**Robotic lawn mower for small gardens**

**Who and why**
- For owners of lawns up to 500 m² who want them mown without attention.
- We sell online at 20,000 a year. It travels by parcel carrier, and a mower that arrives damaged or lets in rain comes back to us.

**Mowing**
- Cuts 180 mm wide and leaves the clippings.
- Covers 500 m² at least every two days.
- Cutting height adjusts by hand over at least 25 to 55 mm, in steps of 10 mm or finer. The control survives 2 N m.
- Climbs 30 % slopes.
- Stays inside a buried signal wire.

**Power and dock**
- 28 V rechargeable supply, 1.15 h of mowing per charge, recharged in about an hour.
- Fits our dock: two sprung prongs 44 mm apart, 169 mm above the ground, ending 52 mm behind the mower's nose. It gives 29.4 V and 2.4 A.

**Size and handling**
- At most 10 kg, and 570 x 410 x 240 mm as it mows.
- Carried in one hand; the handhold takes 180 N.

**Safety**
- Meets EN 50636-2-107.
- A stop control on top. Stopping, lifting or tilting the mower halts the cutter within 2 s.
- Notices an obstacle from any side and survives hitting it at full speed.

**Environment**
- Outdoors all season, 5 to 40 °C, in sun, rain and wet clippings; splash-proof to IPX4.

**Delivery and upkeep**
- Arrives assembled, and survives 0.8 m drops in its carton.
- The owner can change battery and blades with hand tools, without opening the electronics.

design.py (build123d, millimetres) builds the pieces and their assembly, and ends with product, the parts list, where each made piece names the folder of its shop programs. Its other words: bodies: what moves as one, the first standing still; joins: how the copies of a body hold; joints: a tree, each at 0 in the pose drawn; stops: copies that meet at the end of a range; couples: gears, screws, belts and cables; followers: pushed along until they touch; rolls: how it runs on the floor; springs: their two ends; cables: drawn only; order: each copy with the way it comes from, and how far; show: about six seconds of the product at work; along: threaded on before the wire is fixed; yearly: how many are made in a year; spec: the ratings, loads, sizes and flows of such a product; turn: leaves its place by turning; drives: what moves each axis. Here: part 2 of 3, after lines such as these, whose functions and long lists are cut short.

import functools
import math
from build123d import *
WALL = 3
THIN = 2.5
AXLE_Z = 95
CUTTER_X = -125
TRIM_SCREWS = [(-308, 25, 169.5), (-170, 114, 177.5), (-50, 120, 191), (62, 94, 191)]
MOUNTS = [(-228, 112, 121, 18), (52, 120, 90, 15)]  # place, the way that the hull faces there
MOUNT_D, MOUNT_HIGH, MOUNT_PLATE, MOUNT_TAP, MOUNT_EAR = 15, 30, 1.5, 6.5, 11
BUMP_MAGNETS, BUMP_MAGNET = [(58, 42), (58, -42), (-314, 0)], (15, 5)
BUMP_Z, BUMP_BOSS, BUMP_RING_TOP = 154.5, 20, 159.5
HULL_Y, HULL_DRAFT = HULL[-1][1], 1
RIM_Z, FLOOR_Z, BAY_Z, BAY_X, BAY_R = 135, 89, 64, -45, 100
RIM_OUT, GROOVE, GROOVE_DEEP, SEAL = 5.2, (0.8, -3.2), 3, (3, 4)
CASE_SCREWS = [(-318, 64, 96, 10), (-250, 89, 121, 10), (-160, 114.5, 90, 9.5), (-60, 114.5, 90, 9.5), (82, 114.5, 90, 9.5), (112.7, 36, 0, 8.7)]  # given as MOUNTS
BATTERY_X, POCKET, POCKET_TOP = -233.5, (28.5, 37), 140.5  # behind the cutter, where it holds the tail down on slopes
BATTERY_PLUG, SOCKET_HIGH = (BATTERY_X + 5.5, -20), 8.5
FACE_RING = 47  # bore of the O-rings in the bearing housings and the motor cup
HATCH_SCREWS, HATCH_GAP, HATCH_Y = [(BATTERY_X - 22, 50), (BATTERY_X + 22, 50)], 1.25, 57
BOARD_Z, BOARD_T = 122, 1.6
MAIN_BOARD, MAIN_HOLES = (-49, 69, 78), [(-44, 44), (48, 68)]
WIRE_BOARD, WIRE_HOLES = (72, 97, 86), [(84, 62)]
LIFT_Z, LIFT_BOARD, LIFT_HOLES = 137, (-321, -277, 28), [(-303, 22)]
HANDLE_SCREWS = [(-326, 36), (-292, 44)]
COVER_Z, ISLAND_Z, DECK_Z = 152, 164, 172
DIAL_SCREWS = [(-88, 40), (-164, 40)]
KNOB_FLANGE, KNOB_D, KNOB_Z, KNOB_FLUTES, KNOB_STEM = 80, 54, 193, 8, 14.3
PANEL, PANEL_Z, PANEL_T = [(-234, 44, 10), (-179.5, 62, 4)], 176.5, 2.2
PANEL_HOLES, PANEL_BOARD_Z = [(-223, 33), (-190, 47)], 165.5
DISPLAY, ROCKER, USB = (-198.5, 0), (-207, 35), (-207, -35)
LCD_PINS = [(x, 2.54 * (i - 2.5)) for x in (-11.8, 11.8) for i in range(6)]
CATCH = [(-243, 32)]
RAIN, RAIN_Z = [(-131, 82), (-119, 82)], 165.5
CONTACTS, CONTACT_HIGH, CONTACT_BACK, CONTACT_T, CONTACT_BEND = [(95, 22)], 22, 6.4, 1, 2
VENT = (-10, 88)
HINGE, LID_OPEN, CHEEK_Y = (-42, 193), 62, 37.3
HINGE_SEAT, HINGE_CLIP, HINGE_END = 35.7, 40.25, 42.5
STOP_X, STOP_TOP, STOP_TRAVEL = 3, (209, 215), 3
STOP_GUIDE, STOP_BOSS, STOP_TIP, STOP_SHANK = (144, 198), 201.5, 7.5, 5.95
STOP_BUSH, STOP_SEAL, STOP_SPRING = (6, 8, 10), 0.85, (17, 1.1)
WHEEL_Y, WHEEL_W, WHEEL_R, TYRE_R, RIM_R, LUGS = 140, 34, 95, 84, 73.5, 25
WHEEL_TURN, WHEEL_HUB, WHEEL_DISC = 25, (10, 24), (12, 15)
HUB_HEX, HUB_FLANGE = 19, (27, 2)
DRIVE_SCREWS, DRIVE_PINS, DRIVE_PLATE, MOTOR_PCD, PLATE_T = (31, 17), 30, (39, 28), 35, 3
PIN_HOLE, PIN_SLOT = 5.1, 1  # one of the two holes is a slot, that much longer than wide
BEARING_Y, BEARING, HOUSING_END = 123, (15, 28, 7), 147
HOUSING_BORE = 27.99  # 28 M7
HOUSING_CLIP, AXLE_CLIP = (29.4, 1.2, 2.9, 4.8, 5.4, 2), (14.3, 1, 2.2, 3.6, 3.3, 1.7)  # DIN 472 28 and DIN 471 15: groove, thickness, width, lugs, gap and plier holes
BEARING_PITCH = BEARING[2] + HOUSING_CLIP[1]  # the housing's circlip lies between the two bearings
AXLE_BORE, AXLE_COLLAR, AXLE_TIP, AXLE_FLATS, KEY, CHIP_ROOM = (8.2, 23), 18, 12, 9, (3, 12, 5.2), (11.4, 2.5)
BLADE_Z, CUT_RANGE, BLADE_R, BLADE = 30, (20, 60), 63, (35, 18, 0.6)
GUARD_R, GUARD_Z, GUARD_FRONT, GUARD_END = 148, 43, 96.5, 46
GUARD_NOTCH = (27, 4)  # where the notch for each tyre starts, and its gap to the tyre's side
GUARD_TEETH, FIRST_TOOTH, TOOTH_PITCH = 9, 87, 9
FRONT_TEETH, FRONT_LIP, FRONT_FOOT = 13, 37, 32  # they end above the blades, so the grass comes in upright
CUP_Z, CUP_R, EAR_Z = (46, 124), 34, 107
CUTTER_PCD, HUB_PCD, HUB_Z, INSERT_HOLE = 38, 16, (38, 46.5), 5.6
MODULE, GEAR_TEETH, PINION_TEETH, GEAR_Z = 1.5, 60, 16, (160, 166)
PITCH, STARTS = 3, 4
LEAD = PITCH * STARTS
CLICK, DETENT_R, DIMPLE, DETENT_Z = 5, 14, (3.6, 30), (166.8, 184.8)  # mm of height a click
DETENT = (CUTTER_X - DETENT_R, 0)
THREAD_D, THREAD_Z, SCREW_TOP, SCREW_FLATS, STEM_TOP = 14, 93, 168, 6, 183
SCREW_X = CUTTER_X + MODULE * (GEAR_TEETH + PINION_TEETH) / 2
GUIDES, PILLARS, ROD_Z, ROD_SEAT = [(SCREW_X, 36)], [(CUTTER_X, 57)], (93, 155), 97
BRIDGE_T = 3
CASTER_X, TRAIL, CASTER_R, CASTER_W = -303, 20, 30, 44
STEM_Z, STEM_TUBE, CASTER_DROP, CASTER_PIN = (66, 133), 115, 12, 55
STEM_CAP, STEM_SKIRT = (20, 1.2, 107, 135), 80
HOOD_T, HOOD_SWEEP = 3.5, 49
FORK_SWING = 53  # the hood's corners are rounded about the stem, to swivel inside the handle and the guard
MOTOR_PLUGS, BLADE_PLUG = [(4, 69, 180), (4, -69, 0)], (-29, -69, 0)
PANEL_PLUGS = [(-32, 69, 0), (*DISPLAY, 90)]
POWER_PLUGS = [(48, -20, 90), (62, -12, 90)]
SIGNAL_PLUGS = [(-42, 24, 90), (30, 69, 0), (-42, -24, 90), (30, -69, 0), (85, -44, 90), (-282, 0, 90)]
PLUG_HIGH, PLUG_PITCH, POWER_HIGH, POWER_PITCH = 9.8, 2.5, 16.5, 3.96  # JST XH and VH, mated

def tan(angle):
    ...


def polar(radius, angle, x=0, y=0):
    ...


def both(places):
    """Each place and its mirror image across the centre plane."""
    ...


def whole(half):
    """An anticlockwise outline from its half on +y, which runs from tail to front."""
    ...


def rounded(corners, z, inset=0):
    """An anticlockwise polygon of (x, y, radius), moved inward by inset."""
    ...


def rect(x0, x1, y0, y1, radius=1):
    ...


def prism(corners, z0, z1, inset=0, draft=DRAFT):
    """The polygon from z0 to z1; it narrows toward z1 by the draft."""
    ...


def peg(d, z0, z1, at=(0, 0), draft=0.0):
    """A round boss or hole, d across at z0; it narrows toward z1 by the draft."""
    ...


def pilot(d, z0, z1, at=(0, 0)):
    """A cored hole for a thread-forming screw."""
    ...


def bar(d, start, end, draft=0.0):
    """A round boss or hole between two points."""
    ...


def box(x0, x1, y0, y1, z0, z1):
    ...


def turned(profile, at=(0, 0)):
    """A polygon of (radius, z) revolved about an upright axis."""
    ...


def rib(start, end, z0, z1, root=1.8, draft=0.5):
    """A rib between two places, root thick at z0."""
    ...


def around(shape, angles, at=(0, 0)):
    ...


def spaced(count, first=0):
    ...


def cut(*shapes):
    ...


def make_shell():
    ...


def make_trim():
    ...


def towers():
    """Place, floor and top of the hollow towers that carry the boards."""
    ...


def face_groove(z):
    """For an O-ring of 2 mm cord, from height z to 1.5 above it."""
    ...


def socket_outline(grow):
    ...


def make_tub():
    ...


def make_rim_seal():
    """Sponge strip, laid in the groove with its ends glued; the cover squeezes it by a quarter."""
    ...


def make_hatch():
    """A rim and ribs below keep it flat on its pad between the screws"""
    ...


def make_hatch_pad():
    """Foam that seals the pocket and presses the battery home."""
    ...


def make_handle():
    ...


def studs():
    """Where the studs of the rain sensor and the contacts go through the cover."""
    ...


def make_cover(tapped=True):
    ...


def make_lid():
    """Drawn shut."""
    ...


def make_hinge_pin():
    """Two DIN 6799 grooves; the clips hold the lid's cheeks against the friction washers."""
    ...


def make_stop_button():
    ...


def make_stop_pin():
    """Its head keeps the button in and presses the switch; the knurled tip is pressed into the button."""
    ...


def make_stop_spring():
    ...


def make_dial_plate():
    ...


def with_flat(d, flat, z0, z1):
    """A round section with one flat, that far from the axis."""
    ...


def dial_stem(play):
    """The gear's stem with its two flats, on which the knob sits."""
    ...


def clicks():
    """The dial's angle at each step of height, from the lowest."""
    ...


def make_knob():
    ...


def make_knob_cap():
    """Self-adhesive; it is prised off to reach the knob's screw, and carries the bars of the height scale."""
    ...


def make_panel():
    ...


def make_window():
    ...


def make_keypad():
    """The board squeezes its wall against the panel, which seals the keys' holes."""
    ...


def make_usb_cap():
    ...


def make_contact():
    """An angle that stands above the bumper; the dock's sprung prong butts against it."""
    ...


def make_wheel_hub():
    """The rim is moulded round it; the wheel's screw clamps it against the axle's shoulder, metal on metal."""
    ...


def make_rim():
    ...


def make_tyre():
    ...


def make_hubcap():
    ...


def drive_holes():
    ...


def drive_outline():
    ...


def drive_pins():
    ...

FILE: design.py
def make_motor_plate():
    with BuildPart() as plate:
        add(prism(drive_outline(), 0, PLATE_T, draft=0))
        Cylinder(12.55, 10, mode=Mode.SUBTRACT)
        with PolarLocations(MOTOR_PCD / 2, 4, 45):
            Cylinder(2.15, 10, mode=Mode.SUBTRACT)
        with Locations(*drive_holes()):
            Cylinder(2.75, 10, mode=Mode.SUBTRACT)
        with BuildSketch():
            with Locations(drive_pins()[0]):
                Circle(PIN_HOLE / 2)
            with Locations(drive_pins()[1]):
                SlotCenterToCenter(PIN_SLOT, PIN_HOLE)
        extrude(amount=PLATE_T, mode=Mode.SUBTRACT)
    return plate.part


def make_bearing_housing(machined=True):
    seat, end = (y - HULL_Y - PLATE_T for y in (BEARING_Y, HOUSING_END))
    r, deep, groove = HOUSING_BORE / 2, HOUSING_CLIP[0] / 2, seat + BEARING[2]
    with BuildPart() as housing:
        add(prism(drive_outline(), 0, 4, draft=1))
        add(turned([(0, 0), (24.5, 0), (24.5, 4), (24.2, 7), (18.3, seat), (17.6, end), (0, end)]))
        add(around(rib((17, 0), (35, 0), 3, 12, 3, 3), (0, 180)))
        add([turned([(0, 1), (2.52, 1), (2.48, -2), (2.1, -2.5), (0, -2.5)], p) for p in drive_pins()])  # centre it on the motor plate
        cut(turned([(0, -1), (21.9, -1), (21.6, 3), (20.5, 5), (15, seat - 3), (12.5, seat - 3), (12.3, seat + 1), (0, seat + 1)]))
        cut(*[peg(5.6, 5, -1, p, 2) for p in drive_holes()], turned([(radius, -z) for radius, z in face_groove(-1.5)]))
        if machined:  # seat of two 6902 bearings and a 15 x 28 x 7 seal, with a DIN 472 groove between the bearings
            cut(turned([(0, seat), (r, seat), (r, groove), (deep, groove), (deep, groove + 1.3), (r, groove + 1.3), (r, end - 0.5), (r + 0.5, end), (0, end)]))
        else:
            cut(peg(2 * r - 0.6, end, seat + 0.4, draft=1.5))
    return housing.part


def axle_steps():
    """From the gearbox's face: the axle's inner end, its collar, circlip groove, wheel shoulder and outer end."""
    collar = BEARING_Y - HULL_Y
    return PLATE_T, collar, collar + BEARING_PITCH + BEARING[2], WHEEL_Y + WHEEL_HUB[0] - HUB_FLANGE[1] - HULL_Y, WHEEL_Y + WHEEL_HUB[1] - 0.3 - HULL_Y


def make_axle():
    """Its own bearings carry and locate it; it floats on the gearbox's shaft, which passes torque only, by its key."""
    start, collar, groove, shoulder, end = axle_steps()
    big, seat, tip, (bore, deep) = AXLE_COLLAR / 2, (BEARING[0] + 0.01) / 2, AXLE_TIP / 2, AXLE_BORE
    wide, long, high = KEY
    with BuildPart() as axle:  # 6902 bearing seat, DIN 471 groove, DIN 6885 keyway
        add(turned([(0, start), (big - 0.3, start), (big, start + 0.3), (big, collar), (seat, collar), (seat, groove), (7.15, groove), (7.15, groove + 1.1), (seat, groove + 1.1),
                    (seat, shoulder - 0.3), (seat - 0.3, shoulder), (tip, shoulder), (tip, end - 0.5), (tip - 0.5, end), (0, end)]))
        cut(box(-7, 7, AXLE_FLATS / 2, 8, shoulder, end), box(-7, 7, -8, -AXLE_FLATS / 2, shoulder, end))
        cut(peg(bore + 0.8, start, start + 0.5, draft=45), peg(bore, start, deep), peg(6, end, end - 13), peg(5, end, end - 17))
        cut(box(0, high + 0.3, -wide / 2 - 0.02, wide / 2 + 0.02, start, start + long), peg(CHIP_ROOM[0], start + long, start + long + CHIP_ROOM[1]))
    return axle.part


# ---------------------------------------------------------------- cutter and height unit
def guard_profile(lift):
    """The dome's face from the axis out, lift above its underside."""
    return [(0, GUARD_Z + lift), (100, GUARD_Z + lift), (GUARD_R - 4, GUARD_Z - 12 + lift)]


def guard_tooth(radius, *sections):
    """Each section is its height, how far its inner and outer faces lie within the radius, and its half width."""
    return Solid.make_loft([Wire.make_polygon([(radius - depth, -w, z), (radius - edge, -w, z), (radius - edge, w, z), (radius - depth, w, z)]) for z, depth, edge, w in sections], ruled=True)


def make_guard():
    low = GUARD_Z - 14
    tail = CASTER_X - CUTTER_X
    with BuildPart() as guard:
        add(turned([*guard_profile(WALL), (GUARD_R - 2.8, GUARD_Z - 9), (GUARD_R - 2.6, GUARD_Z - 7), (GUARD_R - 0.2, GUARD_Z - 7), (GUARD_R, low + 2), (GUARD_R, low), (GUARD_R - 3.8, low), *guard_profile(0)[::-1]]))
        cut(box(GUARD_END, 170, -170, 170, 0, 80) - peg(2 * GUARD_FRONT, -1, 81), peg(116, 0, 80, (tail, 0)))
        cut(*[box(GUARD_NOTCH[0], 60, *sorted((s * (WHEEL_Y - GUARD_NOTCH[1]), s * 170)), 0, 80) for s in (1, -1)])
        add(turned([(GUARD_FRONT - 2.8, GUARD_Z), (GUARD_FRONT - 2.6, FRONT_LIP), (GUARD_FRONT - 0.2, FRONT_LIP), (GUARD_FRONT, GUARD_Z)]) & prism(rect(GUARD_END, 120, -120, 120), GUARD_Z, 20, draft=2))
        add(around(guard_tooth(GUARD_FRONT - 0.3, (GUARD_Z + 0.5, 5, 0, 2.2), (FRONT_FOOT, 3.5, 0.4, 1.8)), [TOOTH_PITCH * (i - (FRONT_TEETH - 1) / 2) for i in range(FRONT_TEETH)]))
        tooth = guard_tooth(GUARD_R - 0.3, (low + 5.5, 12, 0, 2.2), (low - 10, 7, 0.4, 1.7))
        add(around(tooth, [side * (FIRST_TOOTH + TOOTH_PITCH * i) for i in range(GUARD_TEETH) for side in (1, -1)]))
        add(turned([(CUP_R + 0.15, GUARD_Z + 1), (CUP_R + 2.2, GUARD_Z + 1), (CUP_R + 2, GUARD_Z + 6), (CUP_R + 0.35, GUARD_Z + 6)]))
        Cylinder(13, 200, mode=Mode.SUBTRACT)
        with PolarLocations(CUTTER_PCD / 2, 3, 90):
            Cylinder(2.25, 200, mode=Mode.SUBTRACT)
        with PolarLocations(CUTTER_PCD / 2, 3, 30):  # the heads of the motor's own screws stand in these
            Cylinder(4.1, 200, mode=Mode.SUBTRACT)
    return guard.part


def disc_profile(lift):
    return [(0, HUB_Z[0] - WALL + lift), (26, HUB_Z[0] - WALL + lift), (50, BLADE_Z + 1.2 + lift), (74, BLADE_Z + 1.2 + lift)]


def make_disc():
    face = BLADE_Z + 1.2
    with BuildPart() as disc:
        add(turned(disc_profile(0) + disc_profile(WALL)[::-1]))
        add(around(peg(13, face + 1, face + 9, (BLADE_R, 0), 1.5), spaced(3)))
        add(around(rib((30, 0), (BLADE_R - 4, 0), face + 2.9, HUB_Z[0], 2) - turned([(0, 0), (74, 0), *disc_profile(1)[::-1]]), spaced(3)))
        cut(*around(peg(INSERT_HOLE, face - 1, face + 7.5, (BLADE_R, 0)), spaced(3)), peg(8.1, HUB_Z[0] - 1, 50), peg(4.4, 30, 50))
        with PolarLocations(HUB_PCD / 2, 3, 60):
            Cylinder(2.2, 100, mode=Mode.SUBTRACT)
    return disc.part


def make_hub():
    height = HUB_Z[1] - HUB_Z[0]
    with BuildPart() as hub:
        Cylinder(12, height, align=(Align.CENTER, Align.CENTER, Align.MIN))
        chamfer(hub.edges().filter_by(GeomType.CIRCLE).group_by(Axis.Z)[-1], 0.4)
        Cylinder(4.01, 30, mode=Mode.SUBTRACT)
        with PolarLocations(HUB_PCD / 2, 3, 60):
            Cylinder(2, 30, mode=Mode.SUBTRACT)
        cut(bar(4, (0, 0, height / 2), (13, 0, height / 2)))
    return hub.part


def make_blade():
    """Both long edges are ground, so that it cuts either way round."""
    length, width, t = BLADE
    with BuildPart() as blade:
        with BuildSketch(Plane.YZ.offset(-8.4)):
            Polygon((-width / 2, 0), (width / 2, 0), (width / 2 - t / tan(20), t), (t / tan(20) - width / 2, t), align=None)
        extrude(amount=length)
        Cylinder(3.1, 5, mode=Mode.SUBTRACT)
    return blade.part


def make_blade_screw():
    """M4 shoulder screw; the blade swings on the shoulder."""
    with BuildPart() as screw:
        add(turned([(0, 4), (4.2, 4), (5, 3.2), (5, 1.2), (3, 1.2), (3, 0), (1.55, 0), (1.55, -1), (2, -1), (2, -6), (0, -6)]))
        with BuildSketch(Plane.XY.offset(4)):
            RegularPolygon(1.5, 6, major_radius=False)
        extrude(amount=-2, mode=Mode.SUBTRACT)
    return screw.part


def cup_ears():
    return [(x - CUTTER_X, y) for x, y in both(GUIDES)], (SCREW_X - CUTTER_X, 0)


def make_cup(machined=True):
    low, top = CUP_Z
    guides, nut = cup_ears()
    wide, toward = CUP_R + (top - low) * tan(0.6), math.degrees(math.atan2(guides[0][1], guides[0][0]))
    with BuildPart() as cup:
        add(peg(2 * CUP_R, low, top, draft=-0.6))
        add(prism(whole([(-38, 38, 37), (nut[0] + 11, guides[0][1] + 12, 11), (nut[0] + 17, 0, 40)]), top - WALL, top, draft=0))
        add([peg(17, top, EAR_Z, p, 1) for p in guides] + [peg(28, top, EAR_Z, nut, 1), peg(22, top, top + 1, nut, 2)])
        add([rib(polar(wide - 1, a), polar(end, a), top - 1, EAR_Z + 2, 2.4) for a, end in ((toward, 60.4), (-toward, 60.4), (0, 44.5))])
        cut(peg(2 * CUP_R - 2 * WALL, low + WALL, top + 1, draft=-0.6))
        (x, y), reamed = guides
        cut(peg(10.1, top + 1, EAR_Z - 1, reamed) if machined else peg(9.6, EAR_Z - 1, top + 1, reamed, 0.6))
        cut(prism(rect(x - 5.07, x + 5.07, y - 5.9, y + 5.9, 4.9), EAR_Z - 1, top + 1, draft=-0.5))  # a slot, so that the rods' spacing may stray by 0.8
        cut(peg(22.4, EAR_Z - 1, EAR_Z + 7, nut, 1), peg(22, EAR_Z - 1, top - WALL, nut), peg(16, EAR_Z, top + 2, nut))
        cut(prism(rect(-60, -20, -5, 5), EAR_Z + 1, top + 1, draft=-2), turned(face_groove(low + WALL - 1.5)))
        Cylinder(12.55, 120, mode=Mode.SUBTRACT)
        with PolarLocations(CUTTER_PCD / 2, 6, 30):
            Cylinder(2.25, 120, mode=Mode.SUBTRACT)
    return cup.part


def make_wiper():
    with BuildPart() as wiper:
        add(turned([(CUP_R - 0.15, 0), (CUP_R + 8.4, 0), (CUP_R + 8.4, 3.5), (CUP_R + 5, 3.5), (CUP_R + 4, 1.5), (CUP_R - 0.15, 1)]))
    return wiper.part


def make_rod():
    length = ROD_Z[1] - ROD_Z[0]
    with BuildPart() as rod:
        Cylinder(5, length, align=(Align.CENTER, Align.CENTER, Align.MIN))
        chamfer(rod.edges().filter_by(GeomType.CIRCLE), 0.5)
        for end, way in ((0, 1), (length, -1)):
            cut(peg(4, end, end + way * 9), peg(3.3, end, end + way * 12))
    return rod.part


def grooves(r0, r1, width, z0, z1):
    """The turns of a right-hand trapezoidal thread from radius r0 to r1, width wide on the pitch line; one starts on +x at z0, and one at each pitch from there."""
    half = lambda r: width / 2 + abs(r - r0) * tan(15) - abs(THREAD_D / 2 - PITCH / 4 - r0) * tan(15)
    section = Face(Wire.make_polygon([(r0, 0, -half(r0)), (r1, 0, -half(r1)), (r1, 0, half(r1)), (r0, 0, half(r0))]))
    turn = Solid.sweep(section, Wire([Edge.make_helix(LEAD, LEAD, r0)]), is_frenet=True)
    return [turn.moved(Location((0, 0, z0 + i * PITCH))) for i in range(math.ceil((z1 - z0) / PITCH))]


def make_lead_nut():
    with BuildPart() as nut:  # Tr14 x 12 P3
        add(peg(22, EAR_Z - 1, EAR_Z + 14))
        cut(peg(THREAD_D - PITCH, EAR_Z - 2, EAR_Z + 15))
        for turn in grooves(THREAD_D / 2 + 0.25, THREAD_D / 2 - 2, PITCH / 2 + 0.15, THREAD_Z + PITCH / 2, EAR_Z + 15):
            cut(turn)
    return nut.part


def make_lead_screw():
    """Tr14 x 12 P3, four starts; two flats and a DIN 6799 groove for the pinion."""
    foot, collar, top = FLOOR_Z + WALL, ROD_Z[1] - 1.2, SCREW_TOP
    with BuildPart() as screw:
        add(turned([(0, foot), (3.5, foot), (3.97, foot + 0.5), (3.97, ROD_SEAT - 0.5), (5.1, ROD_SEAT - 0.5), (THREAD_D / 2, ROD_SEAT + 1.4), (THREAD_D / 2, collar - 1.9), (5.1, collar), (3.97, collar), (3.97, top - 0.5), (3.5, top), (0, top)]))
        cut(*around(box(SCREW_FLATS / 2, 5, -5, 5, GEAR_Z[0], top), (0, 180)), make_ring(5, 10, 0.75).moved(Location((0, 0, GEAR_Z[1] + 0.1))))
        for turn in grooves(THREAD_D / 2 - 1.75, THREAD_D / 2 + 0.3, PITCH / 2, THREAD_Z - LEAD + PITCH, collar + 1):
            cut(turn)
    return screw.part


def bridge_outline():
    (gx, gy), (px, py) = GUIDES[0], PILLARS[0]
    return whole([(px - 12, py + 9, 8), (px + 8, py + 9, 8), (gx + 12, gy + 7, 10)])


def make_bridge():
    with BuildPart() as bridge:
        add(prism(bridge_outline(), 0, BRIDGE_T, draft=0))
        with Locations((CUTTER_X, 0), (SCREW_X, 0)):
            Cylinder(5, 10, mode=Mode.SUBTRACT)
        with Locations(*both(GUIDES + PILLARS)):
            Cylinder(2.25, 10, mode=Mode.SUBTRACT)
    return bridge.part


def involute(teeth, turn):
    """A spur gear's outline, 20 degrees, with 0.25 of backlash in the pair."""
    pitch = MODULE * teeth / 2
    base, root, tip = pitch * math.cos(math.radians(20)), pitch - 1.25 * MODULE, pitch + MODULE
    roll = lambda r: math.degrees(math.tan(a := math.acos(min(base / r, 1))) - a)
    half = lambda r: 90 / teeth - math.degrees(0.07 / pitch) + roll(pitch) - roll(r)
    edges = []
    for a in spaced(teeth, turn):
        rising, falling = ([polar(r, a + s * half(r)) for r in (root, pitch, tip)] for s in (-1, 1))
        edges += [Edge.make_three_point_arc(*rising), Edge.make_line(rising[2], falling[2]), Edge.make_three_point_arc(*falling[::-1]), Edge.make_line(falling[0], polar(root, a + 360 / teeth - half(root)))]
    return Face(Wire(edges))


def make_dial_gear():
    low, high = GEAR_Z
    web = MODULE * (GEAR_TEETH / 2 - 1.25) - 2.5
    with BuildPart() as gear:
        extrude(involute(GEAR_TEETH, 180 / GEAR_TEETH).moved(Location((0, 0, low))), high - low, dir=(0, 0, 1))
        cut(peg(2 * web, low - 1, high - THIN, draft=1))
        add([peg(13, high - 1, ROD_Z[1] + BRIDGE_T + 1, draft=1), peg(7.85, low, ROD_Z[1] - 2), dial_stem(0)])
        add(around(rib((6, 0), (web + 1, 0), high - 1, low + 1, 1.8), spaced(6)))
        cut(pilot(2.8, STEM_TOP, STEM_TOP - 11.5), peg(4.6, ROD_Z[1] - 2, 169.5, draft=1))
        across, ramp = DIMPLE
        cut(*around(turned([(0, high), (across / 2, high), (0, high - across / 2 * tan(ramp))], (-DETENT_R, 0)), [-angle for angle in clicks()]))
    return gear.part


def make_pinion():
    low, high = GEAR_Z
    with BuildPart() as pinion:
        extrude(involute(PINION_TEETH, 0).moved(Location((0, 0, low))), high - low, dir=(0, 0, 1))
        cut(turned([(6.1, low - 1), (7.9, low - 1), (7.8, high - THIN), (6.2, high - THIN)]), peg(8.1, low - 1, high + 1) & box(-SCREW_FLATS / 2 - 0.06, SCREW_FLATS / 2 + 0.06, -5, 5, low - 1, high + 1))
    return pinion.part


# ---------------------------------------------------------------- caster
FORK_CROWN, FORK_GAP = 66, CASTER_W / 2 + 1.5


def hood(depth):
    """All that lies under the top of the fork, which curves down behind the wheel, less depth."""
    radius = FORK_CROWN + HOOD_T - CASTER_R
    knee = -TRAIL - radius * tan(HOOD_SWEEP / 2), FORK_CROWN + HOOD_T
    tail = polar(80, 180 + HOOD_SWEEP, *knee)
    corners = [(tail[0], -20, 5), (80, -20, 5), (80, knee[1], 5), (*knee, radius), (*tail, 5)]
    return Solid.extrude(Plane.XZ.offset(-80) * Face(rounded(corners, 0, depth)), (0, -160, 0))


def make_fork():
    crown_top, top, wide = FORK_CROWN + HOOD_T, FLOOR_Z - 1, FORK_GAP + 4
    with BuildPart() as room:
        with BuildSketch(Plane.YZ):
            Polygon((-FORK_GAP - 0.1, 19), (FORK_GAP + 0.1, 19), (FORK_GAP - 0.4, FORK_CROWN + 1), (0.4 - FORK_GAP, FORK_CROWN + 1), align=None)
        extrude(amount=60, both=True)
        add(hood(HOOD_T), mode=Mode.INTERSECT)
    with BuildPart() as fork:
        with BuildSketch(Plane.XZ):
            add(Face(rounded([(-TRAIL - 8, CASTER_R - 8, 7), (-TRAIL + 6, CASTER_R - 8, 7), (14, FORK_CROWN - 5, 10), (14.08, FORK_CROWN, 0.4), (14, crown_top + 1, 0.5), (-TRAIL - 30, crown_top + 1, 0.5), (-TRAIL - 29.5, CASTER_R + 19, 2)], 0)))
        extrude(amount=32, both=True)
        with BuildSketch(Plane.YZ):
            Polygon((-wide + 0.4, 20), (wide - 0.4, 20), (wide, FORK_CROWN), (wide - 2.3, crown_top + 0.5), (2.3 - wide, crown_top + 0.5), (-wide, FORK_CROWN), align=None)
        extrude(amount=60, both=True, mode=Mode.INTERSECT)
        add(hood(0), mode=Mode.INTERSECT)
        add(peg(2 * FORK_SWING, crown_top + 1, 19, draft=1), mode=Mode.INTERSECT)
        cut(room.part)
        add(peg(18.5, crown_top - 1, top, draft=1))
        add([rib(polar(7, a), polar(end, a), crown_top - 1, top - 9, 2.6, 1) for a, end in ((90, 23), (-90, 23), (180, 24))])
        cut(peg(10.3, top, FORK_CROWN + 10.5, draft=0.6), peg(9.9, top, FORK_CROWN + 3), bar(5.92, (-TRAIL, -40, CASTER_R), (-TRAIL, 40, CASTER_R)))
    return fork.part


def make_stem():
    """Knurled where it is pressed into the fork; DIN 6799 groove; seat for the magnet."""
    foot, groove, top = FORK_CROWN + 3, STEM_TUBE + 1 + CASTER_DROP, STEM_Z[1]
    with BuildPart() as stem:
        add(turned([(0, foot), (4.4, foot), (5, foot + 0.6), (5, groove), (4, groove), (4, groove + 1.05), (5, groove + 1.05), (5, top - 0.5), (4.5, top), (0, top)]))
        cut(peg(6.05, top, top - 2))
    return stem.part


def make_caster_pin():
    """Knurled at the end that goes in last."""
    with BuildPart() as pin:
        Cylinder(3, CASTER_PIN, align=(Align.CENTER, Align.CENTER, Align.MIN))
        chamfer(pin.edges().filter_by(GeomType.CIRCLE), 0.5)
    return pin.part


def make_caster_wheel():
    half = CASTER_W / 2
    with BuildPart() as wheel:
        with BuildSketch(Plane.XZ):
            corners = [(3.85, -half, 0.3), (7, -half, 0.5), (7.5, -2, 1), (24, -2, 1), (24.6, -half, 0.8), (CASTER_R - 1.2, -half, 3.5), (CASTER_R + 0.1, 0, 60)]
            add(Face(rounded(corners + [(r, -z, k) for r, z, k in corners[-2::-1]], 0)))
        revolve(axis=Axis.Z)
    return wheel.part


# ---------------------------------------------------------------- circuit boards, bare
def board(corners, holes):
    with BuildPart() as plate:
        add(prism(corners, 0, BOARD_T, draft=0))
        with Locations(*both(holes)):
            Cylinder(1.6, 10, mode=Mode.SUBTRACT)
    return plate.part


def board_outline(sizes):
    return rect(sizes[0], sizes[1], -sizes[2], sizes[2], 2)


PANEL_BOARD = whole([(-230, 39, 4), (-184, 54, 2)])


def make_main_board():
    with BuildPart() as plate:
        add(board(board_outline(MAIN_BOARD), MAIN_HOLES))
        for (x, y, turn), ways in ((POWER_PLUGS[0], 3), (POWER_PLUGS[1], 2), (BLADE_PLUG, 8)):
            cut(*[peg(1.7, -1, 3, polar((k - (ways - 1) / 2) * POWER_PITCH, turn, x, y)) for k in range(ways)])
    return plate.part


def make_wire_board():
    return board(board_outline(WIRE_BOARD), WIRE_HOLES)


def make_lift_board():
    return board(board_outline(LIFT_BOARD), LIFT_HOLES)


def make_panel_board():
    with BuildPart() as plate:
        add(board(PANEL_BOARD, PANEL_HOLES))
        cut(peg(18, -1, 3, ROCKER))
    return plate.part


# ---------------------------------------------------------------- bought parts
def make_tapping_screw(d, length):
    head, high = 1.89 * d, 0.83 * d
    with BuildPart() as screw:
        add(turned([(0, -length), (0.1 * d, -length), (d / 2, 0.8 * d - length), (d / 2, 0), (head / 2, 0), (head / 2, 0.58 * high), (0.34 * head, high), (0, high)]))
        cut(*around(box(-0.45 * d, 0.45 * d, -0.12 * d, 0.12 * d, 0.5 * high, high), (0, 90)))
    return screw.part


def make_socket_screw(d, length, button=True):
    head, high = (1.9 * d if d < 6 else 10.5, 0.55 * d) if button else (1.7 * d, d)
    crown_edge = [(head / 2, 0.15 * high), (0.42 * head, 0.6 * high), (0.25 * head, high)] if button else [(head / 2, high)]
    with BuildPart() as screw:
        add(turned([(0, -length), (0.39 * d, -length), (d / 2, 0.12 * d - length), (d / 2, 0), (head / 2, 0), *crown_edge, (0, high)]))
        with BuildSketch(Plane.XY.offset(high)):
            RegularPolygon((0.31 if button else 0.4) * d, 6, major_radius=False)
        extrude(amount=-0.55 * high, mode=Mode.SUBTRACT)
    return screw.part


def make_set_screw(d, length):
    with BuildPart() as screw:
        add(turned([(0, -length), (0.31 * d, -length), (d / 2, 0.19 * d - length), (d / 2, 0), (0, 0)]))
        with BuildSketch():
            RegularPolygon(d / 4, 6, major_radius=False)
        extrude(amount=-2, mode=Mode.SUBTRACT)
    return screw.part


def make_nut(d, across, high, collar=0):
    with BuildPart() as nut:
        with BuildSketch():
            RegularPolygon(across / 2, 6, major_radius=False)
        extrude(amount=high)
        add(peg(across - 0.6, 0, high + collar))
        cut(peg(d, -1, 20))
    return nut.part


def make_ring(bore, outside, high):
    with BuildPart() as ring:
        add(peg(outside, 0, high))
        if bore:
            cut(peg(bore, -1, high + 1))
    return ring.part


def make_insert():
    """Its knurl, 6.3 across, melts into the hole's wall and is drawn at the hole's size"""
    with BuildPart() as insert:
        add(peg(INSERT_HOLE, 0, -6))
        cut(peg(4, 1, -7))
    return insert.part


def make_stud():
    with BuildPart() as stud:
        add(turned([(0, 0), (2, 0), (2, 15.5), (1.55, 16), (0, 16)]))
    return stud.part


def make_mount_plate():
    """With the closed, tapped bush that lies buried in the rubber."""
    with BuildPart() as plate:
        add([peg(MOUNT_D - 0.6, 0, MOUNT_PLATE), peg(6.2, 0, MOUNT_TAP + 1)])
        cut(peg(4, -1, MOUNT_TAP))
    return plate.part


def make_mount_rubber():
    with BuildPart() as rubber:
        add(peg(MOUNT_D, MOUNT_PLATE, MOUNT_HIGH - MOUNT_PLATE))
        cut(peg(6.24, 0, MOUNT_TAP + 1.02), peg(6.24, MOUNT_HIGH, MOUNT_HIGH - MOUNT_TAP - 1.02))
    return rubber.part


def make_detent_body():
    """Its nose is at z = 0 and points down."""
    long = DETENT_Z[1] - DETENT_Z[0]
    with BuildPart() as body:
        add(turned([(1.25, 0), (2, 0), (2.5, 0.5), (2.5, long - 0.5), (2, long), (0, long), (0, 13.3), (1.6, 13.3), (1.6, 0.75), (1.25, 0.75)]))
        cut(box(-3, 3, -0.4, 0.4, long - 0.9, long))
    return body.part


def make_detent_pin():
    """Drawn about the centre of its round end."""
    with BuildPart() as pin:
        Sphere(1.2)
        add([peg(2.4, 0, 2), peg(3.1, 1.85, 2.85)])
    return pin.part


def make_stem_cap():
    bore, t, low, high = STEM_CAP
    r = bore / 2
    with BuildPart() as cap:
        add(turned([(r, low), (r + t, low), (r + t, high), (r, high + t), (0, high + t), (0, high), (r - 0.5, high), (r, high - 0.5)]))
    return cap.part


def make_clip(bore, outside, high, gap):
    with BuildPart() as clip:
        add(make_ring(bore, outside, high))
        cut(box(0, outside, -gap / 2, gap / 2, -1, high + 1))
    return clip.part

def make_housing_circlip():
    """It thins toward its lugs, which point inward."""
    groove, t, wide, lug, gap, hole = HOUSING_CLIP
    across = gap / 2 + hole
    with BuildPart() as clip:
        add(peg(groove, 0, t))
        cut(peg(groove - 1.6 * wide, -1, t + 1, (0.2 * wide, 0)))
        add(make_ring(groove - 2 * lug, groove, t) & box(0, groove, -across - hole, across + hole, 0, t))
        cut(box(0, groove, -gap / 2, gap / 2, -1, t + 1))
        cut(*[peg(hole, -1, t + 1, p) for p in both([(math.sqrt((groove / 2 - lug + hole) ** 2 - across**2), across)])])
    return clip.part


def make_axle_circlip():
    """It thins toward its lugs, which point outward."""
    groove, t, wide, lug, gap, hole = AXLE_CLIP
    across = gap / 2 + hole
    with BuildPart() as clip:
        add([peg(groove + 1.6 * wide, 0, t, (-0.2 * wide, 0)), peg(groove + 2 * lug, 0, t) & box(0, groove, -across - hole, across + hole, 0, t)])
        cut(peg(groove, -1, t + 1), box(0, groove, -gap / 2, gap / 2, -1, t + 1))
        cut(*[peg(hole, -1, t + 1, p) for p in both([(math.sqrt((groove / 2 + lug - hole) ** 2 - across**2), across)])])
    return clip.part


def make_bush(bore, outside, length, flange):
    """The flange lies on z = 0, the sleeve points to -z."""
    with BuildPart() as bush:
        add([peg(flange, 0, 1), peg(outside, 0, 1 - length)])
        cut(peg(bore + 0.08, 2, -length))
    return bush.part


def make_o_ring(bore, cord):
    with BuildPart() as ring:
        Torus((bore + cord) / 2, cord / 2)
    return ring.part


def make_shaft_seal():
    with BuildPart() as seal:
        lip, r = BEARING[0] / 2, BEARING[1] / 2
        add(turned([(lip, 1), (lip + 1.5, 1), (lip + 2, 5), (r - 2, 5), (r - 2, 0), (r, 0), (r, 7), (lip + 0.6, 7), (lip, 3)]))
    return seal.part


def make_gearbox():
    with BuildPart() as gearbox:
        add([peg(42, 0, -50), peg(25, 0, 2.5)])
        cut(*[make_ring(41.2, 43, 0.5).moved(Location((0, 0, z))) for z in (-9, -48)])
        cut(peg(8.2, 3, -8), peg(6.2, -51, -42), *around(peg(4, 1, -8, (MOTOR_PCD / 2, 0)), spaced(4, 45)))
    return gearbox.part


def make_gearbox_shaft():
    wide, long, high = KEY
    with BuildPart() as shaft:
        add([peg(8, -8, 22), box(0, high, -wide / 2, wide / 2, PLATE_T, PLATE_T + long)])
    return shaft.part


def make_drive_motor():
    with BuildPart() as motor:
        add([peg(41.8, -50, -84), peg(39, -84, -92), peg(6, -50, -43)])
    return motor.part


def make_blade_motor():
    with BuildPart() as motor:
        add([peg(57, 0, 48), peg(54, 48, 56), peg(25, 0, -2)])
        cut(peg(8.2, -3, 8), peg(51, 8, 44), *around(peg(4, -1, 7, (CUTTER_PCD / 2, 0)), spaced(6, 30)))
        add(make_ring(29, 51, 30).moved(Location((0, 0, 11))))
        cut(peg(8.2, 44, 52))
    return motor.part


def make_blade_rotor():
    with BuildPart() as rotor:
        add([peg(8, -2, 52), with_flat(8, 3.5, -2, -12), peg(28, 8, 44)])
        cut(peg(4, -12, -2.5))
    return rotor.part


def make_battery():
    """Seven 18650 cells, 2 + 3 + 2, in heat-shrink film, with a keyed plug on top and a ribbon below to pull it out by."""
    with BuildPart() as pack:
        with BuildSketch(Plane.XZ):
            RegularPolygon(19 + 9.3 / math.cos(math.radians(30)), 6)
            fillet(vertices(), 9.3)
        extrude(amount=36, both=True)
        add(prism(socket_outline(0), POCKET_TOP - 1, POCKET_TOP + 6, draft=4).moved(Location((-BATTERY_X, 0, -(FLOOR_Z + POCKET_TOP) / 2))))
        with BuildSketch(Plane.XZ):
            Polygon((19, -13), (19, -23.5), (27.5, -24.8), (27.5, -24.5), (19.3, -23.2), (19.3, -13), align=None)
        extrude(amount=10, both=True)
    return pack.part


def make_battery_socket():
    with BuildPart() as socket:
        add([prism(socket_outline(2.6), 0, 1, draft=0), prism(socket_outline(1.1), 0, SOCKET_HIGH, draft=0)])
        cut(prism(socket_outline(0.3), -1, 6.5, draft=4))
    return socket.part


def make_ring_terminal():
    with BuildPart() as terminal:
        add([peg(8, 0, 0.75), box(0, 7.5, -1.4, 1.4, 0, 0.75), bar(4.3, (7, 0, 1.65), (17, 0, 1.65))])
        cut(peg(4.3, -1, 1), bar(2.2, (10, 0, 1.65), (18, 0, 1.65)))
    return terminal.part


def make_rocker_body():
    with BuildPart() as body:
        add([peg(18, 0, 1.8), peg(15, 0, -12), *[box(-2.4, 2.4, y - 0.4, y + 0.4, -19, -12) for y in (-3.5, 3.5)]])
        add([box(s * 7.5 - 0.5, s * 7.5 + 0.5, -1.5, 1.5, -4, -PANEL_T) for s in (1, -1)])
        with Locations((0, 0, 0)):
            Sphere(6.3, mode=Mode.SUBTRACT)
    return body.part


def make_rocker():
    with BuildPart() as rocker:
        Sphere(6.2)
        cut(Rot(0, 10, 0) * box(-9, 9, -9, 9, 3.4, 9))
    return rocker.part


def make_rocker_boot():
    with BuildPart() as boot:
        add(turned([(8.7, 0), (11.3, 0), (11.3, 2), (9.6, 3), (9.2, 7), (8, 8), (0, 8), (0, 7.2), (7.7, 7.2), (8.4, 6.5), (8.5, 1.8), (8.7, 1.8)]))
    return boot.part


def make_display():
    with BuildPart() as glass:
        add(box(-12, 12, -22.5, 22.5, 5.5, 8.3))
        add([box(x - 0.15, x + 0.15, y - 0.25, y + 0.25, 0, 6) for x, y in LCD_PINS])
    return glass.part


def make_usb_socket():
    with BuildPart() as socket:  # USB type A
        add(box(-6.55, 6.55, -2.85, 2.85, 0, 9.9))
        cut(box(-6.25, 6.25, -2.55, 2.55, 1.2, 11))
        add(box(-5.55, 5.55, 0.3, 2.1, 1, 9.4))
    return socket.part


def make_stop_switch():
    with BuildPart() as switch:
        add(box(-6, 6, -6, 6, 0, 14))
        cut(peg(5.1, 4, 15))
    return switch.part


def make_stop_plunger():
    with BuildPart() as plunger:
        add(peg(5, 4 + STOP_TRAVEL + 0.5, STOP_GUIDE[0] - 2.5 - BOARD_Z - BOARD_T))
    return plunger.part


def make_plug(ways, pitch, high, depth):
    """A keyed board socket with its plug in it."""
    half, y = (ways - 1) * pitch / 2 + 2.4, depth / 2
    with BuildPart() as plug:
        add([box(-half, half, -y, y, 0, 0.7 * high), box(0.9 - half, half - 0.9, 0.8 - y, y - 0.8, 0, high), box(-1.5, 1.5, y - 0.9, y + 0.6, 2, high - 0.5)])
    return plug.part


# ---------------------------------------------------------------- places
def up(place, z):
    return Location((place[0], place[1], z))


def down(place, z):
    return Location((place[0], place[1], z), (180, 0, 0))


def sideways(side, y, turn=0):
    """On the drive axle, z pointing outward; side 1 is left."""
    return Plane((0, side * y, AXLE_Z), x_dir=(-side, 0, 0), z_dir=(0, side, 0)).location * Rot(0, 0, turn)


def radial(radius, z):
    return Plane((radius, 0, z), z_dir=(1, 0, 0)).location


def circle(radius, angles, x=0):
    return [polar(radius, a, x) for a in angles]


SIDES = (1, -1)
CUTTER = (CUTTER_X, 0)
BOARD_TOP = BOARD_Z + BOARD_T
MOTOR_Z = CUP_Z[0] + WALL
LID_POSE = Pos(HINGE[0], 0, HINGE[1]) * Rot(0, LID_OPEN, 0) * Pos(-HINGE[0], 0, -HINGE[1])
BLADE_PINS = circle(BLADE_R, spaced(3), CUTTER_X)
MOUNT_Z = RIM_Z + WALL
DETENT_PIN_Z = GEAR_Z[1] - DIMPLE[0] / 2 * tan(DIMPLE[1]) + 1.2 / math.cos(math.radians(DIMPLE[1]))
# Under the cover: place, height, turn, and the stack above the terminal
LUGS_AT = [(*p, ISLAND_Z - WALL, turn, 0.8) for p, turn in zip(RAIN, (180, 0))] + [(*p, COVER_Z - WALL, turn, 2.8) for p, turn in zip(both(CONTACTS), (90, -90))]

if __name__ == "__main__":
    here = Location()
    screw35, screw29 = make_tapping_screw(3.5, 13), make_tapping_screw(2.9, 9.5)
    m4x8, m4x10, m4x12 = (make_socket_screw(4, long) for long in (8, 10, 12))
    bush10, bush8, magnet5 = make_bush(10, 12, 7, 18), make_bush(8, 10, 5.5, 15), make_ring(0, 5, 3)
    plug9, plug8, plug4 = (make_plug(ways, PLUG_PITCH, PLUG_HIGH, 5.8) for ways in (9, 8, 4))
    power8, power3, power2 = (make_plug(ways, POWER_PITCH, POWER_HIGH, 8.5) for ways in (8, 3, 2))
    mount_plate, (bore, outside, wide) = make_mount_plate(), BEARING
    drive = [sideways(s, HULL_Y) for s in SIDES]
    shaft = [sideways(s, HULL_Y, WHEEL_TURN) for s in SIDES]
    wheel = [sideways(s, WHEEL_Y, WHEEL_TURN) for s in SIDES]
    seat = [sideways(s, BEARING_Y) for s in SIDES]
    plug_at = lambda p, z: up(p, z) * Rot(0, 0, p[2])
    face_ring, small_ring = make_o_ring(FACE_RING, 2), make_o_ring(4, 1)
    lugs = [down((x, y), z) * Rot(0, 0, -turn) for x, y, z, turn, _ in LUGS_AT]
    terminals = [place * Pos(0, 0, lug[4]) for place, lug in zip(lugs, LUGS_AT)]
    copies = lambda piece, places: [place * piece for place in places]
    assembly = Compound(children=[
        here * make_tub(),  # Tub-1
        here * make_cover(),  # Cover-1
        here * make_shell(),  # Shell-1
        here * make_trim(),  # Trim-1
        here * make_handle(),  # Handle-1
        *copies(mount_plate, [up(p, MOUNT_Z) for p in both(MOUNTS)]),  # Mount foot
        *copies(make_mount_rubber(), [up(p, MOUNT_Z) for p in both(MOUNTS)]),  # Mount rubber
        *copies(mount_plate, [down(p, MOUNT_Z + MOUNT_HIGH) for p in both(MOUNTS)]),  # Mount head
        *copies(m4x8, [down(p, RIM_Z) for p in both(MOUNTS)] + [up(p, MOUNT_Z + MOUNT_HIGH + THIN) for p in both(MOUNTS)]),  # Mount screw
        *copies(screw29, [down(p, p[2] - THIN) for p in both(TRIM_SCREWS)]),  # Trim screw
        *copies(make_ring(0, *BUMP_MAGNET), [up(p, BUMP_Z) for p in BUMP_MAGNETS]),  # Bump magnet
        Pos(0, 0, RIM_Z - GROOVE_DEEP) * make_rim_seal(),  # Rim seal-1
        *copies(screw35, [up(p, RIM_Z + WALL) for p in both(CASE_SCREWS)]),  # Case screw
        *copies(screw35, [down(p, FLOOR_Z - WALL) for p in both(HANDLE_SCREWS)]),  # Handle screw
        Pos(BATTERY_X, 0, (FLOOR_Z + POCKET_TOP) / 2) * make_battery(),  # Battery-1
        Pos(0, 0, POCKET_TOP) * make_battery_socket(),  # Battery socket-1
        Pos(BATTERY_X, 0, FLOOR_Z - HATCH_GAP) * make_hatch_pad(),  # Hatch pad-1
        here * make_hatch(),  # Hatch-1
        *copies(screw35, [down(p, FLOOR_Z - HATCH_GAP - WALL) for p in both(HATCH_SCREWS)]),  # Hatch screw
        *copies(make_gearbox(), drive),  # Gearbox
        *copies(make_drive_motor(), drive),  # Drive motor
        *copies(make_gearbox_shaft(), shaft),  # Gearbox shaft
        *copies(make_motor_plate(), drive),  # Motor plate
        *copies(m4x10, [d * up(p, PLATE_T) for d in drive for p in circle(MOTOR_PCD / 2, spaced(4, 45))]),  # Gearbox screw
        *copies(face_ring, [d * Pos(0, 0, PLATE_T + 0.75) for d in drive] + [up(CUTTER, MOTOR_Z - 0.75)]),  # Motor O-ring
        *copies(make_o_ring(41, 3), [d * Pos(0, 0, -1.15) for d in drive]),  # Gearbox O-ring
        *copies(make_bearing_housing(), [d * Pos(0, 0, PLATE_T) for d in drive]),  # Bearing housing
        *copies(make_tapping_screw(4.8, 19), [d * up(p, PLATE_T + 4) for d in drive for p in drive_holes()]),  # Drive screw
        *copies(make_axle(), shaft),  # Axle
        *copies(make_ring(23.4, outside, wide), [s * Pos(0, 0, z) for s in seat for z in (0, BEARING_PITCH)]),  # Bearing outer ring
        *copies(make_ring(bore, 19.2, wide), [s * Pos(0, 0, z) for s in seat for z in (0, BEARING_PITCH)]),  # Bearing inner ring
        *copies(make_housing_circlip(), [s * Pos(0, 0, wide) for s in seat]),  # Housing circlip
        *copies(make_axle_circlip(), [s * Pos(0, 0, BEARING_PITCH + wide) for s in seat]),  # Axle circlip
        *copies(make_shaft_seal(), [sideways(s, HOUSING_END - wide) for s in SIDES]),  # Shaft seal
        *copies(make_wheel_hub(), wheel),  # Wheel hub
        *copies(make_rim(), wheel),  # Wheel rim
        *copies(make_tyre(), wheel),  # Tyre
        *copies(make_hubcap(), wheel),  # Hubcap
        *copies(make_ring(6.4, 25, 1.5), [w * Pos(0, 0, WHEEL_HUB[1]) for w in wheel]),  # Wheel washer
        *copies(make_socket_screw(6, 12), [w * Pos(0, 0, WHEEL_HUB[1] + 1.5) for w in wheel]),  # Wheel screw
        up(CUTTER, FLOOR_Z + WALL) * make_wiper(),  # Wiper-1
        *copies(make_rod(), [up(p, ROD_Z[0]) for p in both(GUIDES + PILLARS)]),  # Rod
        *copies(m4x12, [down(p, FLOOR_Z) for p in both(GUIDES + PILLARS)]),  # Rod screw
        *copies(small_ring, [up(p, ROD_Z[0] - 0.38) for p in both(GUIDES + PILLARS)] + [up(p, p[2] - 0.38) for p in studs()]),  # Screw O-ring
        up(CUTTER, 0) * make_cup(),  # Motor cup-1
        Pos(SCREW_X, 0, 0) * make_lead_nut(),  # Lead nut-1
        Pos(SCREW_X, 0, 0) * make_lead_screw(),  # Lead screw-1
        Pos(0, 0, ROD_Z[1]) * make_bridge(),  # Bridge-1
        *copies(bush8, [up(CUTTER, ROD_Z[1] + BRIDGE_T), down((SCREW_X, 0), ROD_Z[1])]),  # Gear bush
        *copies(m4x10, [up(p, ROD_Z[1] + BRIDGE_T) for p in both(GUIDES + PILLARS)]),  # Bridge screw
        Pos(SCREW_X, 0, 0) * make_pinion(),  # Pinion-1
        Pos(SCREW_X, 0, GEAR_Z[1] + 0.1) * make_clip(5, 11, 0.7, 4.1),  # Pinion clip-1
        up(CUTTER, 0) * make_dial_gear(),  # Dial gear-1
        up(CUTTER, MOTOR_Z) * make_blade_motor(),  # Blade motor-1
        up(CUTTER, MOTOR_Z) * make_blade_rotor(),  # Blade rotor-1
        *copies(m4x8, [down(p, CUP_Z[0]) for p in circle(CUTTER_PCD / 2, spaced(3, 30), CUTTER_X)]),  # Motor screw
        up(CUTTER, HUB_Z[0]) * make_hub(),  # Hub-1
        up(CUTTER, 0) * radial(8.5, sum(HUB_Z) / 2) * make_set_screw(4, 5),  # Hub set screw-1
        up(CUTTER, 0) * make_guard(),  # Guard-1
        *copies(m4x12, [down(p, GUARD_Z) for p in circle(CUTTER_PCD / 2, spaced(3, 90), CUTTER_X)]),  # Guard screw
        up(CUTTER, 0) * make_disc(),  # Disc-1
        *copies(m4x10, [down(p, HUB_Z[0] - WALL) for p in [*circle(HUB_PCD / 2, spaced(3, 60), CUTTER_X), CUTTER]]),  # Disc screw
        *copies(make_insert(), [down(p, BLADE_Z + 1.2) for p in BLADE_PINS]),  # Blade insert
        *copies(make_blade(), [up(p, BLADE_Z) * Rot(0, 0, a) for p, a in zip(BLADE_PINS, spaced(3))]),  # Blade
        *copies(make_blade_screw(), [down(p, BLADE_Z + 1.2) for p in BLADE_PINS]),  # Blade screw
        *copies(bush10, [down((CASTER_X, 0), FLOOR_Z), up((CASTER_X, 0), STEM_TUBE)]),  # Caster bush
        Pos(CASTER_X, 0, 0) * make_fork(),  # Caster fork-1
        Pos(CASTER_X, 0, 0) * make_stem(),  # Caster stem-1
        Pos(CASTER_X, 0, STEM_TUBE + 1 + CASTER_DROP) * make_clip(8, 16, 1, 6.5),  # Stem clip-1
        Pos(CASTER_X, 0, STEM_Z[1] - 2) * make_ring(0, 6, 3),  # Lift magnet-1
        Pos(CASTER_X, 0, 0) * make_stem_cap(),  # Stem cap-1
        Location((CASTER_X - TRAIL, 0, CASTER_R), (90, 0, 0)) * make_caster_wheel(),  # Caster wheel-1
        *copies(make_bush(6, 8, 10, 12), [Location((CASTER_X - TRAIL, s * CASTER_W / 2, CASTER_R), (-s * 90, 0, 0)) for s in SIDES]),  # Wheel bush
        Location((CASTER_X - TRAIL, CASTER_PIN / 2, CASTER_R), (90, 0, 0)) * make_caster_pin(),  # Caster pin-1
        Pos(0, 0, BOARD_Z) * make_main_board(),  # Main board-1
        Pos(0, 0, BOARD_Z) * make_wire_board(),  # Wire board-1
        Pos(0, 0, LIFT_Z) * make_lift_board(),  # Lift board-1
        *copies(screw29, [up(p, top + BOARD_T) for p, _, top in towers()]),  # Board screw
        *copies(plug8, [plug_at(p, BOARD_TOP) for p in MOTOR_PLUGS]),  # Motor plug
        *copies(plug9, [plug_at(PANEL_PLUGS[0], BOARD_TOP), plug_at(PANEL_PLUGS[1], PANEL_BOARD_Z - BOARD_T) * Rot(180, 0, 0)]),  # Panel plug
        plug_at(POWER_PLUGS[0], BOARD_TOP) * power3,  # Power plug-1
        plug_at(POWER_PLUGS[1], BOARD_TOP) * power2,  # Charge plug-1
        plug_at(BLADE_PLUG, BOARD_TOP) * power8,  # Blade plug-1
        *copies(plug4, [plug_at(p, BOARD_TOP if p[0] > CUTTER_X else LIFT_Z + BOARD_T) for p in SIGNAL_PLUGS]),  # Signal plug
        Pos(STOP_X, 0, BOARD_TOP) * make_stop_switch(),  # Stop switch-1
        Pos(STOP_X, 0, BOARD_TOP) * make_stop_plunger(),  # Stop plunger-1
        here * make_stop_button(),  # Stop button-1
        Pos(STOP_X, 0, STOP_GUIDE[0]) * make_stop_pin(),  # Stop pin-1
        Pos(STOP_X, 0, STOP_GUIDE[0] + STOP_SEAL / 2) * make_o_ring(6, 1),  # Stop O-ring-1
        *copies(make_ring(STOP_BUSH[0] + 0.05, *STOP_BUSH[1:]), [Pos(STOP_X, 0, z) for z in (STOP_GUIDE[0] + STOP_SEAL, STOP_GUIDE[1] - STOP_BUSH[2])]),  # Stop bush
        Pos(STOP_X, 0, DECK_Z) * make_stop_spring(),  # Stop spring-1
        here * make_panel(),  # Panel-1
        up(DISPLAY, PANEL_Z - 1) * make_window(),  # Window-1
        here * make_keypad(),  # Keypad-1
        Pos(0, 0, PANEL_BOARD_Z - BOARD_T) * make_panel_board(),  # Panel board-1
        up(DISPLAY, PANEL_BOARD_Z) * make_display(),  # Display-1
        *copies(screw29, [down(p, PANEL_BOARD_Z - BOARD_T) for p in both(PANEL_HOLES)]),  # Panel screw
        up(USB, PANEL_BOARD_Z) * make_usb_socket(),  # USB socket-1
        up(USB, PANEL_Z) * make_usb_cap(),  # USB cap-1
        up(ROCKER, PANEL_Z) * make_rocker_body(),  # Power switch-1
        up(ROCKER, PANEL_Z) * make_rocker(),  # Rocker-1
        up(ROCKER, PANEL_Z) * make_rocker_boot(),  # Rocker boot-1
        up(CUTTER, DECK_Z - 1.4) * make_o_ring(14, 1.8),  # Dial O-ring-1
        up(DETENT, DETENT_Z[0]) * make_detent_body(),  # Detent body-1
        up(DETENT, DETENT_PIN_Z) * make_detent_pin(),  # Detent pin-1
        here * make_dial_plate(),  # Dial plate-1
        *copies(screw29, [up(p, DECK_Z + 1.5) for p in both(DIAL_SCREWS)]),  # Dial screw
        up(CUTTER, 0) * make_knob(),  # Knob-1
        up(CUTTER, STEM_TOP + THIN) * screw35,  # Knob screw-1
        up(CUTTER, KNOB_Z - 3) * make_knob_cap(),  # Knob cap-1
        *copies(screw29, [up(p, ISLAND_Z) for p in both(CATCH)]),  # Catch screw
        *copies(m4x12, [up(p, RAIN_Z) for p in RAIN]),  # Rain stud
        *copies(make_contact(), [up(p, COVER_Z) for p in both(CONTACTS)]),  # Charge contact
        *copies(make_stud(), [down(p, COVER_Z + CONTACT_T) for p in both(CONTACTS)]),  # Contact stud
        *copies(make_ring(4.3, 9, 0.8), lugs),  # Terminal washer
        *copies(make_nut(4, 7, 2), [place * Pos(0, 0, 0.8) for place in lugs[2:]]),  # Stud nut
        *copies(make_ring_terminal(), terminals),  # Ring terminal
        *copies(make_nut(4, 7, 3.2, 1.8), [place * Pos(0, 0, 0.75) for place in terminals]),  # Terminal nut
        down(VENT, COVER_Z - WALL) * make_ring(0, 12, 0.3),  # Vent membrane-1
        LID_POSE * make_lid(),  # Lid-1
        *copies(magnet5, [LID_POSE * up(p, ISLAND_Z + 2.41) for p in both(CATCH)]),  # Lid magnet
        Location((HINGE[0], 0, HINGE[1]), (90, 0, 0)) * make_hinge_pin(),  # Hinge pin-1
        *copies(make_clip(3.2, 7, 0.6, 2.7), [LID_POSE * Plane((HINGE[0], s * HINGE_CLIP, HINGE[1]), x_dir=(0, 0, 1), z_dir=(0, s, 0)).location for s in SIDES]),  # Hinge clip
        *copies(make_ring(3.8, 9, 2), [Location((HINGE[0], s * (HINGE_SEAT + 2), HINGE[1]), (s * 90, 0, 0)) for s in SIDES]),  # Hinge washer
    ])


# ---------------------------------------------------------------- product
def names(piece, *numbers):
    """Copies by their numbers; two numbers are the first and the last."""
    return [f"{piece}-{n}" for n in (range(numbers[0], numbers[1] + 1) if len(numbers) == 2 else numbers)]


def made(name, material, finish, **more):
    return {name: {"folder": name.lower().replace(" ", "_"), "material": material, "finish": finish, **more}}


def bought(what, *pieces, **more):
    return {name: {"bought": what, **more} for name in pieces}


def thread(d, pitch, start, end, male=False):
    return {"male": male, "d": d, "pitch": pitch, "from": list(start), "to": list(end)}


def put(copies, way=None, travel=30, **more):
    return {"put": [copies] if isinstance(copies, str) else copies, **({"from": list(way), "travel": travel} if way else {}), **more}


def group(name, way, travel, *steps):
    return [{"group": name, "steps": list(steps)}, put("@" + name, way, travel)]


def joint(name, kind, on, at, axis, span=None, **more):
    return {"name": name, "type": kind, "on": on, "moves": name, "at": list(at), "axis": list(axis), **({"range": list(span)} if span else {}), **more}


def loom(d, colour, *points):
    """Points are (x, y, z, direction), on the chassis unless a body is named last."""
    return {"d": d, "finish": colour + " rubber", "through": [[p[4] if len(p) > 4 else "chassis", list(p[:3]), list(p[3])] for p in points]}


UP, DOWN, AHEAD, BACK, LEFT, RIGHT = (0, 0, 1), (0, 0, -1), (1, 0, 0), (-1, 0, 0), (0, 1, 0), (0, -1, 0)
ORANGE, BLACK, GREY = "#ff4d0a plastic", "#1c1c1e plastic", "#323234 plastic"
GEAR_MOTOR = "brushless planetary gear motor 42 mm, 24 V 20 W, 100:1, 40 rpm, 3 N m, 8 mm shaft with a 3 mm key, with Hall sensors"
BLADE_MOTOR = "brushless motor 57 mm, 24 V 55 W, 2900 rpm, 0.18 N m, sealed bearings, tapped shaft end, with Hall sensors"
MOUNT = "rubber buffer mount 15 x 30 M4, two tapped holes, chloroprene 45 Shore A, 1.6 N/mm sideways"
PLUNGER = "spring plunger M5 x 18 with a ball-ended pin, slotted, steel, 5 to 18 N"
PLUG_TOP, POWER_TOP = BOARD_TOP + PLUG_HIGH, BOARD_TOP + POWER_HIGH
SLIDE = [z - BLADE_Z for z in CUT_RANGE]
UNDER_LID = (-math.sin(math.radians(LID_OPEN)), 0, -math.cos(math.radians(LID_OPEN)))
LUG_ENDS = [(*polar(17, turn, x, y), z - stack - 1.65, (*polar(1, turn), 0)) for x, y, z, turn, stack in LUGS_AT]


def wheel_body(n):
    single = ("Gearbox shaft", "Axle", "Axle circlip", "Wheel hub", "Wheel rim", "Tyre", "Hubcap", "Wheel washer", "Wheel screw")
    return [f"{piece}-{n}" for piece in single] + names("Bearing inner ring", 2 * n - 1, 2 * n)


def drive_steps(n, side):
    """The bearings are pressed home on the bench; the finished housing then slides onto the gearbox's shaft."""
    out, inward, four = (0, side, 0), (0, -side, 0), (4 * n - 3, 4 * n)
    bearing = lambda k: put([f"Bearing outer ring-{k}", f"Bearing inner ring-{k}"], out, 45)
    return [*group(f"drive {n}", out, 110,
                   put([f"Gearbox-{n}", f"Drive motor-{n}", f"Gearbox shaft-{n}"]), put(f"Gearbox O-ring-{n}", out), put(f"Motor plate-{n}", out), put(names("Gearbox screw", *four), out),
                   *group(f"housing {n}", out, 30, put(f"Bearing housing-{n}"),
                          *group(f"axle {n}", out, 50, put(f"Axle-{n}"), bearing(2 * n - 1)),
                          put(f"Housing circlip-{n}", out), bearing(2 * n), put(f"Axle circlip-{n}", out), put(f"Shaft seal-{n}", out), put(f"Motor O-ring-{n}", inward))),
            put(names("Drive screw", *four), out)]


def wheel_steps(n, side):
    out = (0, side, 0)
    return [*group(f"wheel {n}", out, 40, put(f"Wheel hub-{n}"), put(f"Wheel rim-{n}", out), put(f"Tyre-{n}", out, 40)), put(f"Wheel washer-{n}", out), put(f"Wheel screw-{n}", out), put(f"Hubcap-{n}", out)]


product = {
    "name": "Robotic lawn mower, 180 mm, 28 V",
    "yearly": 20000,
    "pieces": {
        **made("Tub", "PA6-GF30", BLACK), **made("Cover", "ASA", ORANGE), **made("Shell", "ASA", GREY), **made("Trim", "ASA", ORANGE), **made("Handle", "PA6-GF30", GREY),
        **made("Hatch", "PA6-GF30", BLACK), **made("Hatch pad", "foam", "black rubber"),
        **made("Motor plate", "galvanised steel DX51D", "zinc steel"), **made("Bearing housing", "zinc", "zinc"),
        **made("Axle", "stainless steel 303", "stainless steel"), **made("Wheel hub", "sintered stainless steel", "stainless steel"),
        **made("Wheel rim", "PA6-GF30", ORANGE), **made("Tyre", "rubber EPDM", "black rubber"), **made("Hubcap", "PP", BLACK),
        **made("Wiper", "rubber NBR", "black rubber"), **made("Rod", "stainless steel 303", "stainless steel"), **made("Motor cup", "PA6-GF30", BLACK),
        **made("Lead screw", "stainless steel 303", "stainless steel"),
        **made("Bridge", "structural steel S355", "zinc steel"), **made("Pinion", "acetal (POM)", "white plastic"), **made("Dial gear", "PA6-GF30", BLACK),
        **made("Hub", "aluminium 6061-T6", "aluminium"), **made("Guard", "PA6-GF30", BLACK), **made("Disc", "PA6-GF30", BLACK), **made("Blade", "stainless steel 420", "stainless steel"),
        **made("Blade screw", "bolt steel 23MnB4", "zinc steel", threads=[thread(4, 0.7, (0, 0, -6), (0, 0, -1), True)]),
        **made("Caster fork", "PA6-GF30", BLACK), **made("Caster stem", "stainless steel 303", "stainless steel"), **made("Caster wheel", "TPU", GREY),
        **made("Caster pin", "stainless steel 303", "stainless steel"), **made("Hinge pin", "stainless steel 303", "stainless steel"),
        **made("Main board", "FR4", "green plastic"), **made("Wire board", "FR4", "green plastic"), **made("Lift board", "FR4", "green plastic"), **made("Panel board", "FR4", "green plastic"),
        **made("Stop button", "ASA", "#d2201e plastic"), **made("Stop pin", "stainless steel 304", "stainless steel"), **made("Stop spring", "stainless steel 304", "stainless steel"),
        **made("Panel", "ASA", BLACK), **made("Window", "PC", "clear"), **made("Keypad", "silicone", "light grey rubber"), **made("USB cap", "TPE", "black rubber"),
        **made("Dial plate", "ASA", BLACK), **made("Knob", "ASA", ORANGE), **made("Knob cap", "ASA", BLACK),
        **made("Charge contact", "phosphor bronze", "nickel"), **made("Lid", "PC", "smoked clear black"),
        **bought("TAPPING 2.9x9.5", "Trim screw", "Board screw", "Panel screw", "Catch screw"), **bought("TAPPING 2.9x9.5", "Dial screw", finish="blackened steel"),
        **bought("TAPPING 3.5x13", "Case screw", "Handle screw", "Hatch screw", "Knob screw"), **bought("TAPPING 4.8x19", "Drive screw", finish="stainless steel"),
        # Every machine screw, set screw and blade screw has a locking and sealing coat on its thread
        **bought("ISO7380 M4x8", "Mount screw", "Motor screw", finish="stainless steel"), **bought("ISO7380 M4x10", "Gearbox screw", "Bridge screw", "Disc screw", finish="stainless steel"),
        **bought("ISO7380 M4x12", "Rod screw", "Guard screw", "Rain stud", finish="stainless steel"), **bought("ISO7380 M6x12", "Wheel screw", finish="stainless steel"),
        **bought("STUD M4x16", "Contact stud", finish="stainless steel"), **bought("ISO4035 M4", "Stud nut"),
        **bought("ISO10511 M4", "Terminal nut"), **bought("ISO7089 M4", "Terminal washer"),
        **bought("crimp ring terminal M4, red, 0.5-1.5 mm2", "Ring terminal", material="copper, tinned", finish="tin", grams=0.6),
        **bought("ISO4026 M4x5", "Hub set screw"),
        **bought("knurled heat-set insert M4 x 6, 6.3 outside, for a 5.6 hole", "Blade insert", material="brass", finish="brass", threads=[thread(4, 0.7, (0, 0, 0), (0, 0, -6))]),
        **bought(MOUNT, "Mount foot", "Mount head", material="zinc steel", finish="zinc steel", grams=2.5, threads=[thread(4, 0.7, (0, 0, 0), (0, 0, MOUNT_TAP))]),
        **bought(MOUNT, "Mount rubber", material="rubber CR", finish="black rubber", grams=6, flexible=True),
        **bought(PLUNGER, "Detent body", material="mild steel", finish="blackened steel", grams=1.72, threads=[thread(5, 0.8, (0, 0, 0), (0, 0, DETENT_Z[1] - DETENT_Z[0]), True)]),
        **bought(PLUNGER, "Detent pin", material="hardened steel", finish="hardened steel", grams=0.174),
        **bought("closed-cell EPDM sponge strip 3 x 4, soft, 0.06 MPa at 25 %", "Rim seal", material="foam", finish="black rubber"),
